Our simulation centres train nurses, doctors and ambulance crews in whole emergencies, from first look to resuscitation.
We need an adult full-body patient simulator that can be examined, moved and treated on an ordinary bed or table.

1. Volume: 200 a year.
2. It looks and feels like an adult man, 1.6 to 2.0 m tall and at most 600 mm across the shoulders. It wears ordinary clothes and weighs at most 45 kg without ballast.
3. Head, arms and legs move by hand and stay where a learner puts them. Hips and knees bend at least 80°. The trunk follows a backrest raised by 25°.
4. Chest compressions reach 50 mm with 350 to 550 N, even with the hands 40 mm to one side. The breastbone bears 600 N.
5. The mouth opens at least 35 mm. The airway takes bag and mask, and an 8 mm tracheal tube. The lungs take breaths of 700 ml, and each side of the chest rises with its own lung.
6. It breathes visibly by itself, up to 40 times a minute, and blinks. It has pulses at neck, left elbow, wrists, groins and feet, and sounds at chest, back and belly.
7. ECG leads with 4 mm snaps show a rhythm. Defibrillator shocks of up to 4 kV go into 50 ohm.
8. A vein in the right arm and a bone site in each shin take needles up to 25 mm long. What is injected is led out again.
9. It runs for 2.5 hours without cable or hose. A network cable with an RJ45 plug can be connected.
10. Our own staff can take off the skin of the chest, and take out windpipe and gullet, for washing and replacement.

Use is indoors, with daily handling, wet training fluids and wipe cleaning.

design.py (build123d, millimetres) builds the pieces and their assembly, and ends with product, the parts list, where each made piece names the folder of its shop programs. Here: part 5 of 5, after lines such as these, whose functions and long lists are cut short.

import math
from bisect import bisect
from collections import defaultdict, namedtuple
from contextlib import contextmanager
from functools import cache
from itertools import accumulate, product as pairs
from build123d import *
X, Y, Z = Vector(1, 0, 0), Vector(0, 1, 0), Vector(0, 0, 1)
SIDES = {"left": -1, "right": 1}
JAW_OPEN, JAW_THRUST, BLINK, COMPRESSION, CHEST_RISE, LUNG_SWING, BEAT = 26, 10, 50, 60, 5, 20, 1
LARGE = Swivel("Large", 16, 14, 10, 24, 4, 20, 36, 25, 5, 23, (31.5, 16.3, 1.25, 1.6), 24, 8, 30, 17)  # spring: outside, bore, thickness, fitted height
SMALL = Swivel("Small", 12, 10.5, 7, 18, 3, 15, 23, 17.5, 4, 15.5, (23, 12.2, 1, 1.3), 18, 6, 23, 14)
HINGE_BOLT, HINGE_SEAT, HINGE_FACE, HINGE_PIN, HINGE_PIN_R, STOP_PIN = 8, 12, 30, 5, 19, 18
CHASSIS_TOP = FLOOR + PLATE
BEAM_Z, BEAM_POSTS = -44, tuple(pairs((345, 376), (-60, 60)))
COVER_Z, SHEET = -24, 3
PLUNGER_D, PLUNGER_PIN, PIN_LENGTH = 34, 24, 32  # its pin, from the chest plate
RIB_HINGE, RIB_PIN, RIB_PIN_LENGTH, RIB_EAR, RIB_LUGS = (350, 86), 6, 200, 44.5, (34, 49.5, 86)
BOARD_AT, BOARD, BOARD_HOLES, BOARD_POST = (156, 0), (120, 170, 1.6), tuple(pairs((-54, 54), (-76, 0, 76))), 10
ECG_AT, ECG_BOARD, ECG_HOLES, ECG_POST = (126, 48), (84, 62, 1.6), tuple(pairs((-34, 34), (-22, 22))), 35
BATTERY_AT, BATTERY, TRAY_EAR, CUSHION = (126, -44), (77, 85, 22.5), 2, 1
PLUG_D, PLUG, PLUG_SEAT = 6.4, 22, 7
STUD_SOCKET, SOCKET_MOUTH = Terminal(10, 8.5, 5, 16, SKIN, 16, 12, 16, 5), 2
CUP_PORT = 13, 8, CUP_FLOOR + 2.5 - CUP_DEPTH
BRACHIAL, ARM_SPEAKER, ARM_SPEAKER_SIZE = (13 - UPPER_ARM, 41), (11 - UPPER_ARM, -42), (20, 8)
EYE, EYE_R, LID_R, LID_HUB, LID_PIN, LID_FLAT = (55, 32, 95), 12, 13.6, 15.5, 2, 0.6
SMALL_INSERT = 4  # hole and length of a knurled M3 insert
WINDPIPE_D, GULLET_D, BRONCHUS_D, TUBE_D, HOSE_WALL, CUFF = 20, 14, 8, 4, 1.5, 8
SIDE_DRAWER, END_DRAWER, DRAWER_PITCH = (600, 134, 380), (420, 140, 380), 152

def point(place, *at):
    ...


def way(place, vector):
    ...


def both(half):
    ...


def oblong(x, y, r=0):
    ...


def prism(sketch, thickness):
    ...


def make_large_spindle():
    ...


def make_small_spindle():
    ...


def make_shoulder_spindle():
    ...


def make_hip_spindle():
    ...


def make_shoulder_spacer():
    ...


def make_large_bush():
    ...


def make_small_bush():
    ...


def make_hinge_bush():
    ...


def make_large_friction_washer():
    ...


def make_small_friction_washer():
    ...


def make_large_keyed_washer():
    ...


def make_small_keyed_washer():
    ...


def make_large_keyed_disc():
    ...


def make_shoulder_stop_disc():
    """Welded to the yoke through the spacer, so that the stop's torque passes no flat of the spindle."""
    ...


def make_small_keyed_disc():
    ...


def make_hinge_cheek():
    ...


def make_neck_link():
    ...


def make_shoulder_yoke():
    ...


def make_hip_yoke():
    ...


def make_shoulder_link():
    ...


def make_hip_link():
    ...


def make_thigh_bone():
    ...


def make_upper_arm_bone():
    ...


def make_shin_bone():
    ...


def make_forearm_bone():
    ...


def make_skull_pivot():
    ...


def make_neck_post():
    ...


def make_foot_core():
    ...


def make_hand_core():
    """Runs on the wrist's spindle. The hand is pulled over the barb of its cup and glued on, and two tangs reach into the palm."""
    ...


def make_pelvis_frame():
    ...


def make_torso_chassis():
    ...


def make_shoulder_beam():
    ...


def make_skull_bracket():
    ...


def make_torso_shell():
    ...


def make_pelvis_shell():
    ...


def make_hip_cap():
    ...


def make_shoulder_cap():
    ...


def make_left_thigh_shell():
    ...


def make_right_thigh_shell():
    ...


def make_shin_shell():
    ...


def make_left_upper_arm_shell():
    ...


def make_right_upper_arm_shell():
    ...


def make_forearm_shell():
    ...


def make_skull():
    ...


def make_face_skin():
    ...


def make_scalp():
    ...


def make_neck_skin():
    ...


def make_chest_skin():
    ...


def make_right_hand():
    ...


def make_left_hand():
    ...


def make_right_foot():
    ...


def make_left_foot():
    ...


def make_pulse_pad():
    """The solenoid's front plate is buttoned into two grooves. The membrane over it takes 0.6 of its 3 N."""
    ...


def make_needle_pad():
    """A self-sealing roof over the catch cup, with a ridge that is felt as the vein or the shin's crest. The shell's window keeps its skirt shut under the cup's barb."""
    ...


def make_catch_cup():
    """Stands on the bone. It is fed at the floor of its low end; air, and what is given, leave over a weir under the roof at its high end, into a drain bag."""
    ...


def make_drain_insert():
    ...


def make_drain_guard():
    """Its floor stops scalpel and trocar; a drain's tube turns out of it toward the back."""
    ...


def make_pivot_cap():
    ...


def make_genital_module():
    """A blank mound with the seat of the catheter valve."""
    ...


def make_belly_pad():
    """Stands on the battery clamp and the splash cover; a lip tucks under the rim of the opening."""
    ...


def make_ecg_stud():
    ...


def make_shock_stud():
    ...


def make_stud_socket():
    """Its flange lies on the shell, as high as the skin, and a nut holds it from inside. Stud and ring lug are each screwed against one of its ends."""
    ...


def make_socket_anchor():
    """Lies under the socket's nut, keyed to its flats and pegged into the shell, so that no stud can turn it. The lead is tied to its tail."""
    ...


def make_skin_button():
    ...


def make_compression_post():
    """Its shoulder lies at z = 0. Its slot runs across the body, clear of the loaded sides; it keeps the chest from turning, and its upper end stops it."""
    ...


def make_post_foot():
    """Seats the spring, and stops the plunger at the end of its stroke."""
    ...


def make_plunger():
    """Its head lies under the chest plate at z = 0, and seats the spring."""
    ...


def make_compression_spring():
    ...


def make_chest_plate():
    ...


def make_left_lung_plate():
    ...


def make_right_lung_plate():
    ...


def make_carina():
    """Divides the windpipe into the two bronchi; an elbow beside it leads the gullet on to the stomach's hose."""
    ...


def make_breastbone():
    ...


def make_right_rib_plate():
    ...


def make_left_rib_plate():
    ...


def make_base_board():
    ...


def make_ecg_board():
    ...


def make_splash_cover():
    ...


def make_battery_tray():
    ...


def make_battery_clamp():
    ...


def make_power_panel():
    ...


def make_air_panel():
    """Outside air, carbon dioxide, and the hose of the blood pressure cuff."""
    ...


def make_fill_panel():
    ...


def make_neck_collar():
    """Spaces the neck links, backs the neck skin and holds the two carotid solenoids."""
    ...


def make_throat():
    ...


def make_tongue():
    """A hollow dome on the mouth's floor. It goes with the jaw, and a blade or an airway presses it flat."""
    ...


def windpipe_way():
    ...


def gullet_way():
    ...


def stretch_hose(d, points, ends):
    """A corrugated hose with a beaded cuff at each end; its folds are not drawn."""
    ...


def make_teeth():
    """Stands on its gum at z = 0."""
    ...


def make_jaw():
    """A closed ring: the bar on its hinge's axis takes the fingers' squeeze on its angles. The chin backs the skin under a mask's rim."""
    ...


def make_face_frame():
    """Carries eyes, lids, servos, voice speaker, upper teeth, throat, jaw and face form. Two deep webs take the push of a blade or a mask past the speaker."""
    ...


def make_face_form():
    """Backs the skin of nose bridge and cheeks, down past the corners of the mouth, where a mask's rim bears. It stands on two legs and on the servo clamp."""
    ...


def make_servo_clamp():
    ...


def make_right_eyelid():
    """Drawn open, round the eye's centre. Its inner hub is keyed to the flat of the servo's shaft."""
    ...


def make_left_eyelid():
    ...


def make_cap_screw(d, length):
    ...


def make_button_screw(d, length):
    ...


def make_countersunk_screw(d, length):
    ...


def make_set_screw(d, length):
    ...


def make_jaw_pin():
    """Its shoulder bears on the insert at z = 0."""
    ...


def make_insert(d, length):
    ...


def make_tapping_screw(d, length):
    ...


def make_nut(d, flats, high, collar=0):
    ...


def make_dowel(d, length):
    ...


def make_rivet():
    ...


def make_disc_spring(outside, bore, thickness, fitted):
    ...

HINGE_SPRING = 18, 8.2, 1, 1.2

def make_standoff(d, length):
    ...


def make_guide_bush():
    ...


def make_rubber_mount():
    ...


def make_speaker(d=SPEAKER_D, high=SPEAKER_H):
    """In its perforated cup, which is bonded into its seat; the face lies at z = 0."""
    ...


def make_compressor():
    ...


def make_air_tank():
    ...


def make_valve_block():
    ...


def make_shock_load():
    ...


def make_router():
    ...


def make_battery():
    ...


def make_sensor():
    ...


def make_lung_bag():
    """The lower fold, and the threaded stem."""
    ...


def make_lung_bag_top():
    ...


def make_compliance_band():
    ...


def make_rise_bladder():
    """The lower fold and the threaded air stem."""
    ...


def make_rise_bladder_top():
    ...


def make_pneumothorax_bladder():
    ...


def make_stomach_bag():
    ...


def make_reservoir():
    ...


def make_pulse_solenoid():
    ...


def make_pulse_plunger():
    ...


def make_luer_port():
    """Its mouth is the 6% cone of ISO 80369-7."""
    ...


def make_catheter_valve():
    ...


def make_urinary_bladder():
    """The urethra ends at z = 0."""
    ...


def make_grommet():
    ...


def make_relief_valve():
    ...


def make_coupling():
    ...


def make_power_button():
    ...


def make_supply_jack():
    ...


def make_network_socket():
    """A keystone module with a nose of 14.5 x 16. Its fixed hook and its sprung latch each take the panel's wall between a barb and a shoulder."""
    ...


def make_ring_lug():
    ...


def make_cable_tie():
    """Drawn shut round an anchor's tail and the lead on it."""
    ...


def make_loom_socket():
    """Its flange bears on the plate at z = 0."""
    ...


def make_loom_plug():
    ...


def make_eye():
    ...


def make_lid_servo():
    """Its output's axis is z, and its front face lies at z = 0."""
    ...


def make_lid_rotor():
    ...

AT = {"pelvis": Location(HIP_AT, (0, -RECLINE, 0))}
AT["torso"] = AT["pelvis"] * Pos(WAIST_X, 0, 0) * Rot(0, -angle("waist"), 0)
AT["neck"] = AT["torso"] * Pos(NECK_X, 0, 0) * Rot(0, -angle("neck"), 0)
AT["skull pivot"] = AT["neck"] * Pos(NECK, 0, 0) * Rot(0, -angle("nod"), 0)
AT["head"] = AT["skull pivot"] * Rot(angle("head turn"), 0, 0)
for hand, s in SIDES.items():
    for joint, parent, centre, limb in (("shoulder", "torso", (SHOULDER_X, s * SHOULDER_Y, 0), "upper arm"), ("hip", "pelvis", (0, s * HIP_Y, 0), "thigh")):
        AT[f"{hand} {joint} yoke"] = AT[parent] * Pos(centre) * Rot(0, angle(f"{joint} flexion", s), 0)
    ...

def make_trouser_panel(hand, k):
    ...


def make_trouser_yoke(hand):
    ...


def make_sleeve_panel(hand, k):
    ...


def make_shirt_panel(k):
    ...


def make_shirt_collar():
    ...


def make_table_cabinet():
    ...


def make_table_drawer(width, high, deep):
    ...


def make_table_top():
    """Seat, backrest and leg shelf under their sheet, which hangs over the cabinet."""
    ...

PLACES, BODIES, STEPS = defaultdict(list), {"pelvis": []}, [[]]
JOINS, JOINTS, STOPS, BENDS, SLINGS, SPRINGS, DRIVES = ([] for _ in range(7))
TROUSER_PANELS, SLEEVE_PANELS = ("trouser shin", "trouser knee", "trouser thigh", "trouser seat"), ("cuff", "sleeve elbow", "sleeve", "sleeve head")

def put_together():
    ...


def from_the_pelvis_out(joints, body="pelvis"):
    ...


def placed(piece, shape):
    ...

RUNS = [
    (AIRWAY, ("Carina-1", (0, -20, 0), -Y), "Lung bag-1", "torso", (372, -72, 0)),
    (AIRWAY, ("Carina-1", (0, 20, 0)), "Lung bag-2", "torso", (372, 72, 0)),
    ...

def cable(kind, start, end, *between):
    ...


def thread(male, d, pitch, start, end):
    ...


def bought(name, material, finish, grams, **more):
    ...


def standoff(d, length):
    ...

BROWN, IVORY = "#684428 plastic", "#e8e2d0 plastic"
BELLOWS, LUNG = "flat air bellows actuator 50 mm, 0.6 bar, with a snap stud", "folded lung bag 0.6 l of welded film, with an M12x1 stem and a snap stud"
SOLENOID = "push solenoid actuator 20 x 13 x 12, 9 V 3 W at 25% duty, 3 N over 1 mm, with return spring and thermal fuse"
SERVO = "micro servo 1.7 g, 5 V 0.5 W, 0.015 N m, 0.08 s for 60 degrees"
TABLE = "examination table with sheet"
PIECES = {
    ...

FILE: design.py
    "Jack nut": {"bought": "ISO4035 M8x1"},
    "Lock nut": {"bought": "ISO7040 M8"},
    "Large disc spring": bought("disc spring DIN 2093 31.5 x 16.3 x 1.25", "spring steel", "blackened steel", 6),
    "Small disc spring": bought("disc spring DIN 2093 23 x 12.2 x 1", "spring steel", "blackened steel", 2),
    "Hinge disc spring": bought("disc spring DIN 2093 18 x 8.2 x 1", "spring steel", "blackened steel", 2),
    "Cap screw M3x6": {"bought": "ISO4762 M3x6"},
    "Cap screw M4x6": {"bought": "ISO4762 M4x6"},
    "Cap screw M4x8": {"bought": "ISO4762 M4x8"},
    "Cap screw M4x10": {"bought": "ISO4762 M4x10"},
    "Cap screw M5x6": {"bought": "ISO4762 M5x6"},
    "Cap screw M5x16": {"bought": "ISO4762 M5x16"},
    "Set screw": {"bought": "ISO4026 M5x12"},
    "Button screw M3x8": {"bought": "ISO7380 M3x8"},
    "Button screw M3x10": {"bought": "ISO7380 M3x10"},
    "Button screw M4x8": {"bought": "ISO7380 M4x8"},
    "Button screw M4x10": {"bought": "ISO7380 M4x10"},
    "Button screw M4x12": {"bought": "ISO7380 M4x12"},
    "Button screw M5x8": {"bought": "ISO7380 M5x8"},
    "Button screw M5x25": {"bought": "ISO7380 M5x25"},
    "Button screw M8x30": {"bought": "ISO7380 M8x30"},
    "Button screw M8x35": {"bought": "ISO7380 M8x35"},
    "Countersunk screw M4x8": {"bought": "ISO10642 M4x8"},
    "Countersunk screw M4x12": {"bought": "ISO10642 M4x12"},
    "Tapping screw": {"bought": "TAPPING 3.5x16"},
    "Small tapping screw": {"bought": "TAPPING 2.9x9.5"},
    "Rivet": {"bought": "RIVET 5x17.5"},
    "Stop pin": bought("hardened dowel pin ISO 8734 5 m6 x 18", "bearing steel 100Cr6", "steel", 2.8),
    "Plunger pin": {"bought": "ISO2338 6x32"},
    "Rib pin": {"bought": "ISO2338 6x200"},
    "Jaw pin": bought("socket shoulder screw M3, shoulder 4 x 4, head 7", "stainless steel 303", "stainless steel", 1.4, threads=[thread(True, 3, 0.5, 0, -SMALL_INSERT)]),
    "Lid pin": {"bought": "ISO2338 2x6"},
    "Shell insert": {"bought": "INSERT M4x5"},
    "Small insert": {"bought": "INSERT M3x4"},
    "Guide bush": bought("oil-filled sintered bronze bush ISO 2795 16 x 20 x 20", "sintered bronze", "bronze", 15),
    "Ring lug": bought("insulated crimp ring terminal M5, for 0.5 to 1.5 mm2", "copper", "zinc steel", 1),
    "Cable tie": bought("cable tie 2.5 mm", "PA6", "white plastic", 0.1),
    "Standoff M3x10": standoff(3, BOARD_POST),
    "Standoff M4x35": standoff(4, BEAM_Z - CHASSIS_TOP),
    "Standoff M4x45": standoff(4, 2 * BATTERY[2]),
    "Standoff M4x55": standoff(4, COVER_Z - CHASSIS_TOP),
    "Nylon standoff": standoff(3, ECG_POST) | bought(f"nylon hexagon spacer M3 x {ECG_POST}, male and female", "PA6", "white plastic", 1),
    "Nylon screw": bought("nylon socket screw M3 x 6", "PA6", "white plastic", 0.1, threads=[thread(True, 3, 0.5, 0, -6)]),
    "Rubber mount": bought("rubber bush 18 x 5.5 x 16, 80 Shore A", "rubber NR", "black rubber", 5),
    "Grommet": bought("rubber grommet, 5 mm bore, for an 8 mm hole in 4 mm plate", "rubber EPDM", "black rubber", 0.4),
    "Battery cushion": bought("self-adhesive foam tape 20 x 1.5, squeezed to 1", "foam", "black rubber", 0.3),
    "Catheter valve": bought("duckbill valve for catheters to 18 Fr", "silicone", "white plastic", 1),
    "Urinary bladder": bought("silicone bulb 20 ml with a 10 mm neck and a 4 mm hose port", "silicone", "#e8d9a0 plastic", 8),
    "Luer port": bought("panel Luer socket with shut-off, for 4 mm tube", "PC", "white plastic", 1),
    "Pulse solenoid": bought(SOLENOID, "mild steel S235", "zinc steel", 16),
    "Pulse plunger": bought(SOLENOID, "mild steel S235", "zinc steel", 2),
    "Speaker": bought("speaker 32 mm, 32 ohm 0.5 W, in a perforated cup", "ABS", "#c8956c plastic", 25),
    "Elbow speaker": bought("speaker 20 mm, 32 ohm 0.25 W, in a perforated cup", "ABS", BROWN, 6),
    "Voice speaker": bought("speaker 32 mm, 8 ohm 1 W, in a perforated cup", "ABS", "#c8956c plastic", 25),
    "Compressor": bought("diaphragm compressor 9 V 5 W, 5 l/min, 0.8 bar, with check valve and thermal cut-out, on rubber feet", "aluminium A380", "dark grey paint", 300),
    "Air tank": bought("air tank 0.09 l with 0.6 bar relief valve", "aluminium 6061-T6", "aluminium", 110),
    "Valve block": bought("manifold of five solenoid valves 9 V 1 W: four 3/2 that vent when off, and a shut 2/2 with a 0.5 l/min restrictor",
                          "aluminium 6061-T6", "#2a5db0 plastic", 140),
    "Shock load": bought("aluminium-housed pulse resistor 50 ohm 100 W with current sense winding and 6.3 mm tabs, 5 kV isolation", "aluminium 6063-T6", "#c9a227 paint", 110),
    "Router": bought("wireless router module 5 V 2 W", "ABS", "white plastic", 45),
    "Battery": bought("lithium-ion battery pack 14.4 V 3.4 Ah with protection and thermistor", "PC-ABS V0", "black plastic", 240),
    "Distance sensor": bought("optical distance sensor 5 V, 5 to 120 mm", "PC", "black plastic", 3),
    "Lung bag": bought(LUNG, "TPU", "#e8702a plastic", 18, threads=[thread(True, 12, 1, 0, -11)]),
    "Lung bag top": bought(LUNG, "TPU", "#e8702a plastic", 10),
    "Relief valve": bought("pressure relief valve 80 cmH2O, 8 mm spigot", "PC", "white plastic", 3),
    "Windpipe": bought("corrugated stretch hose 20 mm with beaded cuffs, 75 shut and 190 drawn out", "TPU", "#c9706b plastic", 10),
    "Gullet": bought("corrugated stretch hose 14 mm with beaded cuffs, 85 shut and 200 drawn out", "TPU", "#c9706b plastic", 8),
    "Compliance band": bought("rubber band 14 x 1.5", "rubber NR", "#d8c060 rubber", 2),
    "Rise bladder": bought(BELLOWS, "TPU", "#7fb2d9 plastic", 12, threads=[thread(True, 12, 1, 0, -12)]),
    "Rise bladder top": bought(BELLOWS, "ABS", "#7fb2d9 plastic", 5),
    "Pneumothorax bladder": bought("self-sealing pneumothorax bladder", "silicone", "#e8d9a0 plastic", 6),
    "Stomach bag": bought("stomach bag of welded film, with a 40 cmH2O check valve and a 0.8 mm bleed", "PVC", "#e3b7b0 plastic", 20),
    "Reservoir": bought("fluid reservoir 0.25 l with elastic bladder and outlet filter", "PP", "white plastic", 90),
    "Coupling": bought("panel quick coupling M12x1 with shut-off, for 4 mm tube", "brass C360", "chrome", 18, threads=[thread(True, 12, 1, 0, -11)]),
    "Power button": bought("latching push switch M12x1, 24 V 5 A", "stainless steel 304", "stainless steel", 10, threads=[thread(True, 12, 1, 0, -12)]),
    "Supply jack": {"bought": "JACK 5.5x2.1"},
    "Network socket": bought("RJ45 keystone socket", "PC", "black plastic", 6),
    "Loom socket": bought("keyed push-pull panel socket M7x0.5, 6 poles of 2 A", "brass C360", "chrome", 3, threads=[thread(True, PLUG_SEAT, 0.5, 0, -9)]),
    "Loom plug": bought("keyed push-pull plug 6.4 mm, 6 poles of 2 A", "PPSU", "dark grey plastic", 2),
    "Socket nut": bought("panel nut M7x0.5", "brass C360", "chrome", 0.5, threads=[thread(False, PLUG_SEAT, 0.5, 0, 2)]),
    "Eye": bought("acrylic eye 24 mm with stem", "acrylic", "#e9e4d8 plastic", 9),
    "Lid servo": bought(SERVO, "ABS", "black plastic", 1.6),
    "Lid rotor": bought(SERVO, "PA6", "white plastic", 0.1),
    "Table cabinet": bought(TABLE, "steel DC01", "#1a120c paint", 80000, prop=True),
    "Table top": bought(TABLE, "foam", "#e6e0cd fabric", 15000, prop=True),
    "Table side drawer": bought(TABLE, "ABS", "#c9bb9c plastic", 1000, prop=True),
    "Table end drawer": bought(TABLE, "ABS", "#c9bb9c plastic", 800, prop=True),
    **{name: bought("cotton shirt", "fabric", "#c4c0b4 fabric", 110 if name == "Shirt body" else 16)
       for name in ("Shirt body", "Shirt waist", "Shirt tail", "Shirt collar", *(f"{hand.title()} {name}" for hand in SIDES for name in SLEEVE_PANELS))},
    **{f"{hand.title()} {name}": bought("cotton trousers", "fabric", "#3b3c3c fabric", 45 if name in TROUSER_PANELS else 5)
       for hand in SIDES for name in (*TROUSER_PANELS, "trouser yoke")},
}


def infusion(cup):
    """From a pressure bag at 300 mmHg, through a needle site's catch cup."""
    x, y, z = CUP_PORT
    return {"of": "water", "bar": 0.4, "in": point(cup, -x, y - 2, z), "out": point(cup, x, y - 2, z), "bore": 2}


def breath(degrees):
    return {f"{hand} chest rise": degrees for hand in SIDES}


def blink(degrees):
    return {f"{hand} eyelid": degrees for hand in SIDES}


def ventilate(share):
    return breath(share * CHEST_RISE) | {f"{hand} lung": share * LUNG_SWING for hand in SIDES}


def beat(lift):
    return {f"{hand} {site} pulse": lift for hand in SIDES for site in ("carotid", "wrist", "groin", "foot 1", "foot 2")} | {"left elbow pulse": lift}


EXAMINED = {"waist": 10, "neck": 8, "nod": -4, "head turn": 35,
            "left shoulder flexion": 45, "left shoulder abduction": 10, "left shoulder twist": 20, "left elbow": 60, "left wrist": -80,
            "right shoulder flexion": 30, "right shoulder twist": 25, "right elbow": 60,
            "left hip flexion": 35, "left hip abduction": 6, "left hip twist": -12, "left knee": 50, "left ankle": -22}
AT_REST = dict.fromkeys(EXAMINED, 0)
SHOW = [*({"move": breath(degrees), "seconds": 0.6} for degrees in (2.5, 0)), *({"move": blink(on * BLINK) | beat(on * BEAT), "seconds": 0.2} for on in (1, 0)),
        {"move": EXAMINED, "seconds": 1.5}, {"move": AT_REST, "seconds": 1.3},
        {"move": {"nod": -10, "jaw.slide": 4} | ventilate(0.6), "seconds": 0.6}, {"move": {"nod": 0, "jaw.slide": 0} | ventilate(0), "seconds": 0.6},
        *({"move": {"sternum": depth}, "seconds": 0.27} for depth in (55, 0, 55, 0))]

if __name__ == "__main__":
    put_together()
    assembly = Compound(children=[
        *placed("Pelvis shell", make_pelvis_shell()),  # Pelvis shell
        *placed("Torso shell", make_torso_shell()),  # Torso shell
        *placed("Skull", make_skull()),  # Skull
        *placed("Hip cap", make_hip_cap()),  # Hip cap
        *placed("Left thigh shell", make_left_thigh_shell()),  # Left thigh shell
        *placed("Right thigh shell", make_right_thigh_shell()),  # Right thigh shell
        *placed("Shin shell", make_shin_shell()),  # Shin shell
        *placed("Shoulder cap", make_shoulder_cap()),  # Shoulder cap
        *placed("Left upper arm shell", make_left_upper_arm_shell()),  # Left upper arm shell
        *placed("Right upper arm shell", make_right_upper_arm_shell()),  # Right upper arm shell
        *placed("Forearm shell", make_forearm_shell()),  # Forearm shell
        *placed("Left hand", make_left_hand()),  # Left hand
        *placed("Right hand", make_right_hand()),  # Right hand
        *placed("Left foot", make_left_foot()),  # Left foot
        *placed("Right foot", make_right_foot()),  # Right foot
        *placed("Belly pad", make_belly_pad()),  # Belly pad
        *placed("Face skin", make_face_skin()),  # Face skin
        *placed("Scalp", make_scalp()),  # Scalp
        *placed("Neck skin", make_neck_skin()),  # Neck skin
        *placed("Chest skin", make_chest_skin()),  # Chest skin
        *placed("Pulse pad", make_pulse_pad()),  # Pulse pad
        *placed("Needle pad", make_needle_pad()),  # Needle pad
        *placed("Catch cup", make_catch_cup()),  # Catch cup
        *placed("Drain insert", make_drain_insert()),  # Drain insert
        *placed("Drain guard", make_drain_guard()),  # Drain guard
        *placed("Genital module", make_genital_module()),  # Genital module
        *placed("Throat", make_throat()),  # Throat
        *placed("Tongue", make_tongue()),  # Tongue
        *placed("Pelvis frame", make_pelvis_frame()),  # Pelvis frame
        *placed("Torso chassis", make_torso_chassis()),  # Torso chassis
        *placed("Shoulder beam", make_shoulder_beam()),  # Shoulder beam
        *placed("Skull bracket", make_skull_bracket()),  # Skull bracket
        *placed("Hip yoke", make_hip_yoke()),  # Hip yoke
        *placed("Hip link", make_hip_link()),  # Hip link
        *placed("Shoulder yoke", make_shoulder_yoke()),  # Shoulder yoke
        *placed("Shoulder link", make_shoulder_link()),  # Shoulder link
        *placed("Thigh bone", make_thigh_bone()),  # Thigh bone
        *placed("Shin bone", make_shin_bone()),  # Shin bone
        *placed("Upper arm bone", make_upper_arm_bone()),  # Upper arm bone
        *placed("Forearm bone", make_forearm_bone()),  # Forearm bone
        *placed("Neck post", make_neck_post()),  # Neck post
        *placed("Neck link", make_neck_link()),  # Neck link
        *placed("Skull pivot", make_skull_pivot()),  # Skull pivot
        *placed("Foot core", make_foot_core()),  # Foot core
        *placed("Hinge cheek", make_hinge_cheek()),  # Hinge cheek
        *placed("Large keyed disc", make_large_keyed_disc()),  # Large keyed disc
        *placed("Small keyed disc", make_small_keyed_disc()),  # Small keyed disc
        *placed("Shoulder stop disc", make_shoulder_stop_disc()),  # Shoulder stop disc
        *placed("Large keyed washer", make_large_keyed_washer()),  # Large keyed washer
        *placed("Small keyed washer", make_small_keyed_washer()),  # Small keyed washer
        *placed("Large spindle", make_large_spindle()),  # Large spindle
        *placed("Small spindle", make_small_spindle()),  # Small spindle
        *placed("Shoulder spindle", make_shoulder_spindle()),  # Shoulder spindle
        *placed("Hip spindle", make_hip_spindle()),  # Hip spindle
        *placed("Shoulder spacer", make_shoulder_spacer()),  # Shoulder spacer
        *placed("Plunger", make_plunger()),  # Plunger
        *placed("ECG stud", make_ecg_stud()),  # ECG stud
        *placed("Shock stud", make_shock_stud()),  # Shock stud
        *placed("Stud socket", make_stud_socket()),  # Stud socket
        *placed("Socket anchor", make_socket_anchor()),  # Socket anchor
        *placed("Large bush", make_large_bush()),  # Large bush
        *placed("Small bush", make_small_bush()),  # Small bush
        *placed("Hinge bush", make_hinge_bush()),  # Hinge bush
        *placed("Large friction washer", make_large_friction_washer()),  # Large friction washer
        *placed("Small friction washer", make_small_friction_washer()),  # Small friction washer
        *placed("Compression post", make_compression_post()),  # Compression post
        *placed("Post foot", make_post_foot()),  # Post foot
        *placed("Pivot cap", make_pivot_cap()),  # Pivot cap
        *placed("Skin button", make_skin_button()),  # Skin button
        *placed("Compression spring", make_compression_spring()),  # Compression spring
        *placed("Chest plate", make_chest_plate()),  # Chest plate
        *placed("Left lung plate", make_left_lung_plate()),  # Left lung plate
        *placed("Right lung plate", make_right_lung_plate()),  # Right lung plate
        *placed("Splash cover", make_splash_cover()),  # Splash cover
        *placed("Battery clamp", make_battery_clamp()),  # Battery clamp
        *placed("Breastbone", make_breastbone()),  # Breastbone
        *placed("Left rib plate", make_left_rib_plate()),  # Left rib plate
        *placed("Right rib plate", make_right_rib_plate()),  # Right rib plate
        *placed("Carina", make_carina()),  # Carina
        *placed("Battery tray", make_battery_tray()),  # Battery tray
        *placed("Power panel", make_power_panel()),  # Power panel
        *placed("Air panel", make_air_panel()),  # Air panel
        *placed("Fill panel", make_fill_panel()),  # Fill panel
        *placed("Hand core", make_hand_core()),  # Hand core
        *placed("Neck collar", make_neck_collar()),  # Neck collar
        *placed("Face frame", make_face_frame()),  # Face frame
        *placed("Face form", make_face_form()),  # Face form
        *placed("Servo clamp", make_servo_clamp()),  # Servo clamp
        *placed("Jaw", make_jaw()),  # Jaw
        *placed("Teeth", make_teeth()),  # Teeth
        *placed("Left eyelid", make_left_eyelid()),  # Left eyelid
        *placed("Right eyelid", make_right_eyelid()),  # Right eyelid
        *placed("Base board", make_base_board()),  # Base board
        *placed("ECG board", make_ecg_board()),  # ECG board
        *placed("Large nut", make_nut(LARGE.d, LARGE.nut_af, LARGE.nut_h)),  # Large nut
        *placed("Small nut", make_nut(SMALL.d, SMALL.nut_af, SMALL.nut_h)),  # Small nut
        *placed("Terminal nut", make_nut(STUD_SOCKET.d, STUD_SOCKET.nut_af, STUD_SOCKET.nut_h)),  # Terminal nut
        *placed("Jack nut", make_nut(8, 13, 4)),  # Jack nut
        *placed("Lock nut", make_nut(8, 13, 6.8, 2.4)),  # Lock nut
        *placed("Socket nut", make_nut(PLUG_SEAT, 9, 2)),  # Socket nut
        *placed("Large disc spring", make_disc_spring(*LARGE.spring)),  # Large disc spring
        *placed("Small disc spring", make_disc_spring(*SMALL.spring)),  # Small disc spring
        *placed("Hinge disc spring", make_disc_spring(*HINGE_SPRING)),  # Hinge disc spring
        *placed("Cap screw M3x6", make_cap_screw(3, 6)),  # Cap screw M3x6
        *placed("Cap screw M4x6", make_cap_screw(4, 6)),  # Cap screw M4x6
        *placed("Cap screw M4x8", make_cap_screw(4, 8)),  # Cap screw M4x8
        *placed("Cap screw M4x10", make_cap_screw(4, 10)),  # Cap screw M4x10
        *placed("Cap screw M5x6", make_cap_screw(5, 6)),  # Cap screw M5x6
        *placed("Cap screw M5x16", make_cap_screw(5, 16)),  # Cap screw M5x16
        *placed("Set screw", make_set_screw(5, 12)),  # Set screw
        *placed("Button screw M3x8", make_button_screw(3, 8)),  # Button screw M3x8
        *placed("Button screw M3x10", make_button_screw(3, 10)),  # Button screw M3x10
        *placed("Button screw M4x8", make_button_screw(4, 8)),  # Button screw M4x8
        *placed("Button screw M4x10", make_button_screw(4, 10)),  # Button screw M4x10
        *placed("Button screw M4x12", make_button_screw(4, 12)),  # Button screw M4x12
        *placed("Button screw M5x8", make_button_screw(5, 8)),  # Button screw M5x8
        *placed("Button screw M5x25", make_button_screw(5, 25)),  # Button screw M5x25
        *placed("Button screw M8x30", make_button_screw(8, 30)),  # Button screw M8x30
        *placed("Button screw M8x35", make_button_screw(8, 35)),  # Button screw M8x35
        *placed("Countersunk screw M4x8", make_countersunk_screw(4, 8)),  # Countersunk screw M4x8
        *placed("Countersunk screw M4x12", make_countersunk_screw(4, 12)),  # Countersunk screw M4x12
        *placed("Tapping screw", make_tapping_screw(3.5, 16)),  # Tapping screw
        *placed("Small tapping screw", make_tapping_screw(2.9, 9.5)),  # Small tapping screw
        *placed("Rivet", make_rivet()),  # Rivet
        *placed("Stop pin", make_dowel(HINGE_PIN + 0.01, STOP_PIN)),  # Stop pin
        *placed("Plunger pin", make_dowel(RIB_PIN, PIN_LENGTH)),  # Plunger pin
        *placed("Rib pin", make_dowel(RIB_PIN, RIB_PIN_LENGTH)),  # Rib pin
        *placed("Jaw pin", make_jaw_pin()),  # Jaw pin
        *placed("Lid pin", make_dowel(LID_PIN, 6)),  # Lid pin
        *placed("Shell insert", make_insert(4, 5)),  # Shell insert
        *placed("Small insert", make_insert(3, SMALL_INSERT)),  # Small insert
        *placed("Guide bush", make_guide_bush()),  # Guide bush
        *placed("Ring lug", make_ring_lug()),  # Ring lug
        *placed("Cable tie", make_cable_tie()),  # Cable tie
        *placed("Standoff M3x10", make_standoff(3, BOARD_POST)),  # Standoff M3x10
        *placed("Standoff M4x35", make_standoff(4, BEAM_Z - CHASSIS_TOP)),  # Standoff M4x35
        *placed("Standoff M4x45", make_standoff(4, 2 * BATTERY[2])),  # Standoff M4x45
        *placed("Standoff M4x55", make_standoff(4, COVER_Z - CHASSIS_TOP)),  # Standoff M4x55
        *placed("Nylon standoff", make_standoff(3, ECG_POST)),  # Nylon standoff
        *placed("Nylon screw", make_cap_screw(3, 6)),  # Nylon screw
        *placed("Rubber mount", make_rubber_mount()),  # Rubber mount
        *placed("Grommet", make_grommet()),  # Grommet
        *placed("Battery cushion", prism(oblong(both(10), both(30)), CUSHION)),  # Battery cushion
        *placed("Catheter valve", make_catheter_valve()),  # Catheter valve
        *placed("Urinary bladder", make_urinary_bladder()),  # Urinary bladder
        *placed("Luer port", make_luer_port()),  # Luer port
        *placed("Pulse solenoid", make_pulse_solenoid()),  # Pulse solenoid
        *placed("Pulse plunger", make_pulse_plunger()),  # Pulse plunger
        *placed("Speaker", make_speaker()),  # Speaker
        *placed("Elbow speaker", make_speaker(*ARM_SPEAKER_SIZE)),  # Elbow speaker
        *placed("Voice speaker", make_speaker()),  # Voice speaker
        *placed("Compressor", make_compressor()),  # Compressor
        *placed("Air tank", make_air_tank()),  # Air tank
        *placed("Valve block", make_valve_block()),  # Valve block
        *placed("Shock load", make_shock_load()),  # Shock load
        *placed("Router", make_router()),  # Router
        *placed("Battery", make_battery()),  # Battery
        *placed("Distance sensor", make_sensor()),  # Distance sensor
        *placed("Lung bag", make_lung_bag()),  # Lung bag
        *placed("Lung bag top", make_lung_bag_top()),  # Lung bag top
        *placed("Relief valve", make_relief_valve()),  # Relief valve
        *placed("Windpipe", stretch_hose(WINDPIPE_D, *windpipe_way())),  # Windpipe
        *placed("Gullet", stretch_hose(GULLET_D, *gullet_way())),  # Gullet
        *placed("Compliance band", make_compliance_band()),  # Compliance band
        *placed("Rise bladder", make_rise_bladder()),  # Rise bladder
        *placed("Rise bladder top", make_rise_bladder_top()),  # Rise bladder top
        *placed("Pneumothorax bladder", make_pneumothorax_bladder()),  # Pneumothorax bladder
        *placed("Stomach bag", make_stomach_bag()),  # Stomach bag
        *placed("Reservoir", make_reservoir()),  # Reservoir
        *placed("Coupling", make_coupling()),  # Coupling
        *placed("Power button", make_power_button()),  # Power button
        *placed("Supply jack", make_supply_jack()),  # Supply jack
        *placed("Network socket", make_network_socket()),  # Network socket
        *placed("Loom socket", make_loom_socket()),  # Loom socket
        *placed("Loom plug", make_loom_plug()),  # Loom plug
        *placed("Eye", make_eye()),  # Eye
        *placed("Lid servo", make_lid_servo()),  # Lid servo
        *placed("Lid rotor", make_lid_rotor()),  # Lid rotor
        *placed("Shirt body", make_shirt_panel(2)),  # Shirt body
        *placed("Shirt waist", make_shirt_panel(1)),  # Shirt waist
        *placed("Shirt tail", make_shirt_panel(0)),  # Shirt tail
        *placed("Shirt collar", make_shirt_collar()),  # Shirt collar
        *placed("Left cuff", make_sleeve_panel("left", 0)),  # Left cuff
        *placed("Left sleeve elbow", make_sleeve_panel("left", 1)),  # Left sleeve elbow
        *placed("Left sleeve", make_sleeve_panel("left", 2)),  # Left sleeve
        *placed("Left sleeve head", make_sleeve_panel("left", 3)),  # Left sleeve head
        *placed("Right cuff", make_sleeve_panel("right", 0)),  # Right cuff
        *placed("Right sleeve elbow", make_sleeve_panel("right", 1)),  # Right sleeve elbow
        *placed("Right sleeve", make_sleeve_panel("right", 2)),  # Right sleeve
        *placed("Right sleeve head", make_sleeve_panel("right", 3)),  # Right sleeve head
        *placed("Left trouser yoke", make_trouser_yoke("left")),  # Left trouser yoke
        *placed("Right trouser yoke", make_trouser_yoke("right")),  # Right trouser yoke
        *placed("Left trouser shin", make_trouser_panel("left", 0)),  # Left trouser shin
        *placed("Left trouser knee", make_trouser_panel("left", 1)),  # Left trouser knee
        *placed("Left trouser thigh", make_trouser_panel("left", 2)),  # Left trouser thigh
        *placed("Left trouser seat", make_trouser_panel("left", 3)),  # Left trouser seat
        *placed("Right trouser shin", make_trouser_panel("right", 0)),  # Right trouser shin
        *placed("Right trouser knee", make_trouser_panel("right", 1)),  # Right trouser knee
        *placed("Right trouser thigh", make_trouser_panel("right", 2)),  # Right trouser thigh
        *placed("Right trouser seat", make_trouser_panel("right", 3)),  # Right trouser seat
        *placed("Table cabinet", make_table_cabinet()),  # Table cabinet
        *placed("Table top", make_table_top()),  # Table top
        *placed("Table side drawer", make_table_drawer(*SIDE_DRAWER)),  # Table side drawer
        *placed("Table end drawer", make_table_drawer(*END_DRAWER)),  # Table end drawer
    ])
    product = {
        "name": "Adult full-body patient simulator",
        "yearly": 200,
        "pieces": PIECES, "bodies": BODIES, "joins": JOINS, "joints": from_the_pelvis_out(JOINTS), "stops": STOPS, "drives": DRIVES,
        "springs": SPRINGS, "slings": SLINGS, "bends": BENDS, "order": STEPS[0], "show": SHOW,
        # Battery rail: two packs of 14.4 V and 3.4 Ah, each behind a 5 A fuse and a diode, so that neither feeds the other.
        #   A 19 V adapter on the supply jack ("charger"), fused and clamped, feeds this rail and an MP26124 for each pack,
        #   which charges it with 1 A to 16.8 V under a timer and the pack's thermistor ("battery 1", "battery 2").
        #   The power button on the right flank breaks this rail, and so stops every drive; the valves then vent, and the gas is shut off.
        # 9 V, 5 A (TPS54560, down to packs of 11 V), 13 switches: compressor 0.56 A ("compressor"), five valves of 0.11 A ("valves"), and on seven
        #   of them eleven pulse solenoids of 0.33 A for a tenth of each beat ("neck", "groins", arms and legs); 4.8 A with all on at once.
        # 5 V, 2 A (R-78B): controller, router 0.4 A ("router"), two lid servos of 0.1 A ("head"), six PAM8302 amplifiers for the 19 speakers
        #   ("head" 8 ohm, "belly" 8, "heart" and "left arm" 32, each side's chest and back in series 21), and the coupler of the ECG board ("ECG"); 1.7 A at most.
        # Each 9 V and 5 V lead leaves the board through a PTC fuse that holds 0.75 A: one for each loom, and one for the sensors and the coupler.
        # Analogue inputs: "depth sensor", "left lung", "right lung", the shock load's sense winding ("shock load"), the battery rail,
        #   "tank pressure", which runs the compressor between 0.4 and 0.5 bar, and "cuff pressure", which gates the arm's sounds and pulses.
        # All six studs end in plugs on the ECG board, each behind 47 kilohm and 5 kV from the rest; ECG and shock studs both show a rhythm of 1 mV.
        "cables": [cable(*run) for run in RUNS],
        "carries": [{"on": ["Breastbone-1"], "newtons": 600, "way": way(AT["torso"], -Z)}],
        "spec": {"grams": 40000, "volts": 14.4, "run_hours": 2.5,  # the mass is an estimate for a simulator without ballast
                 "flows": [infusion(cup) for cup in PLACES["Catch cup"]]},
    }
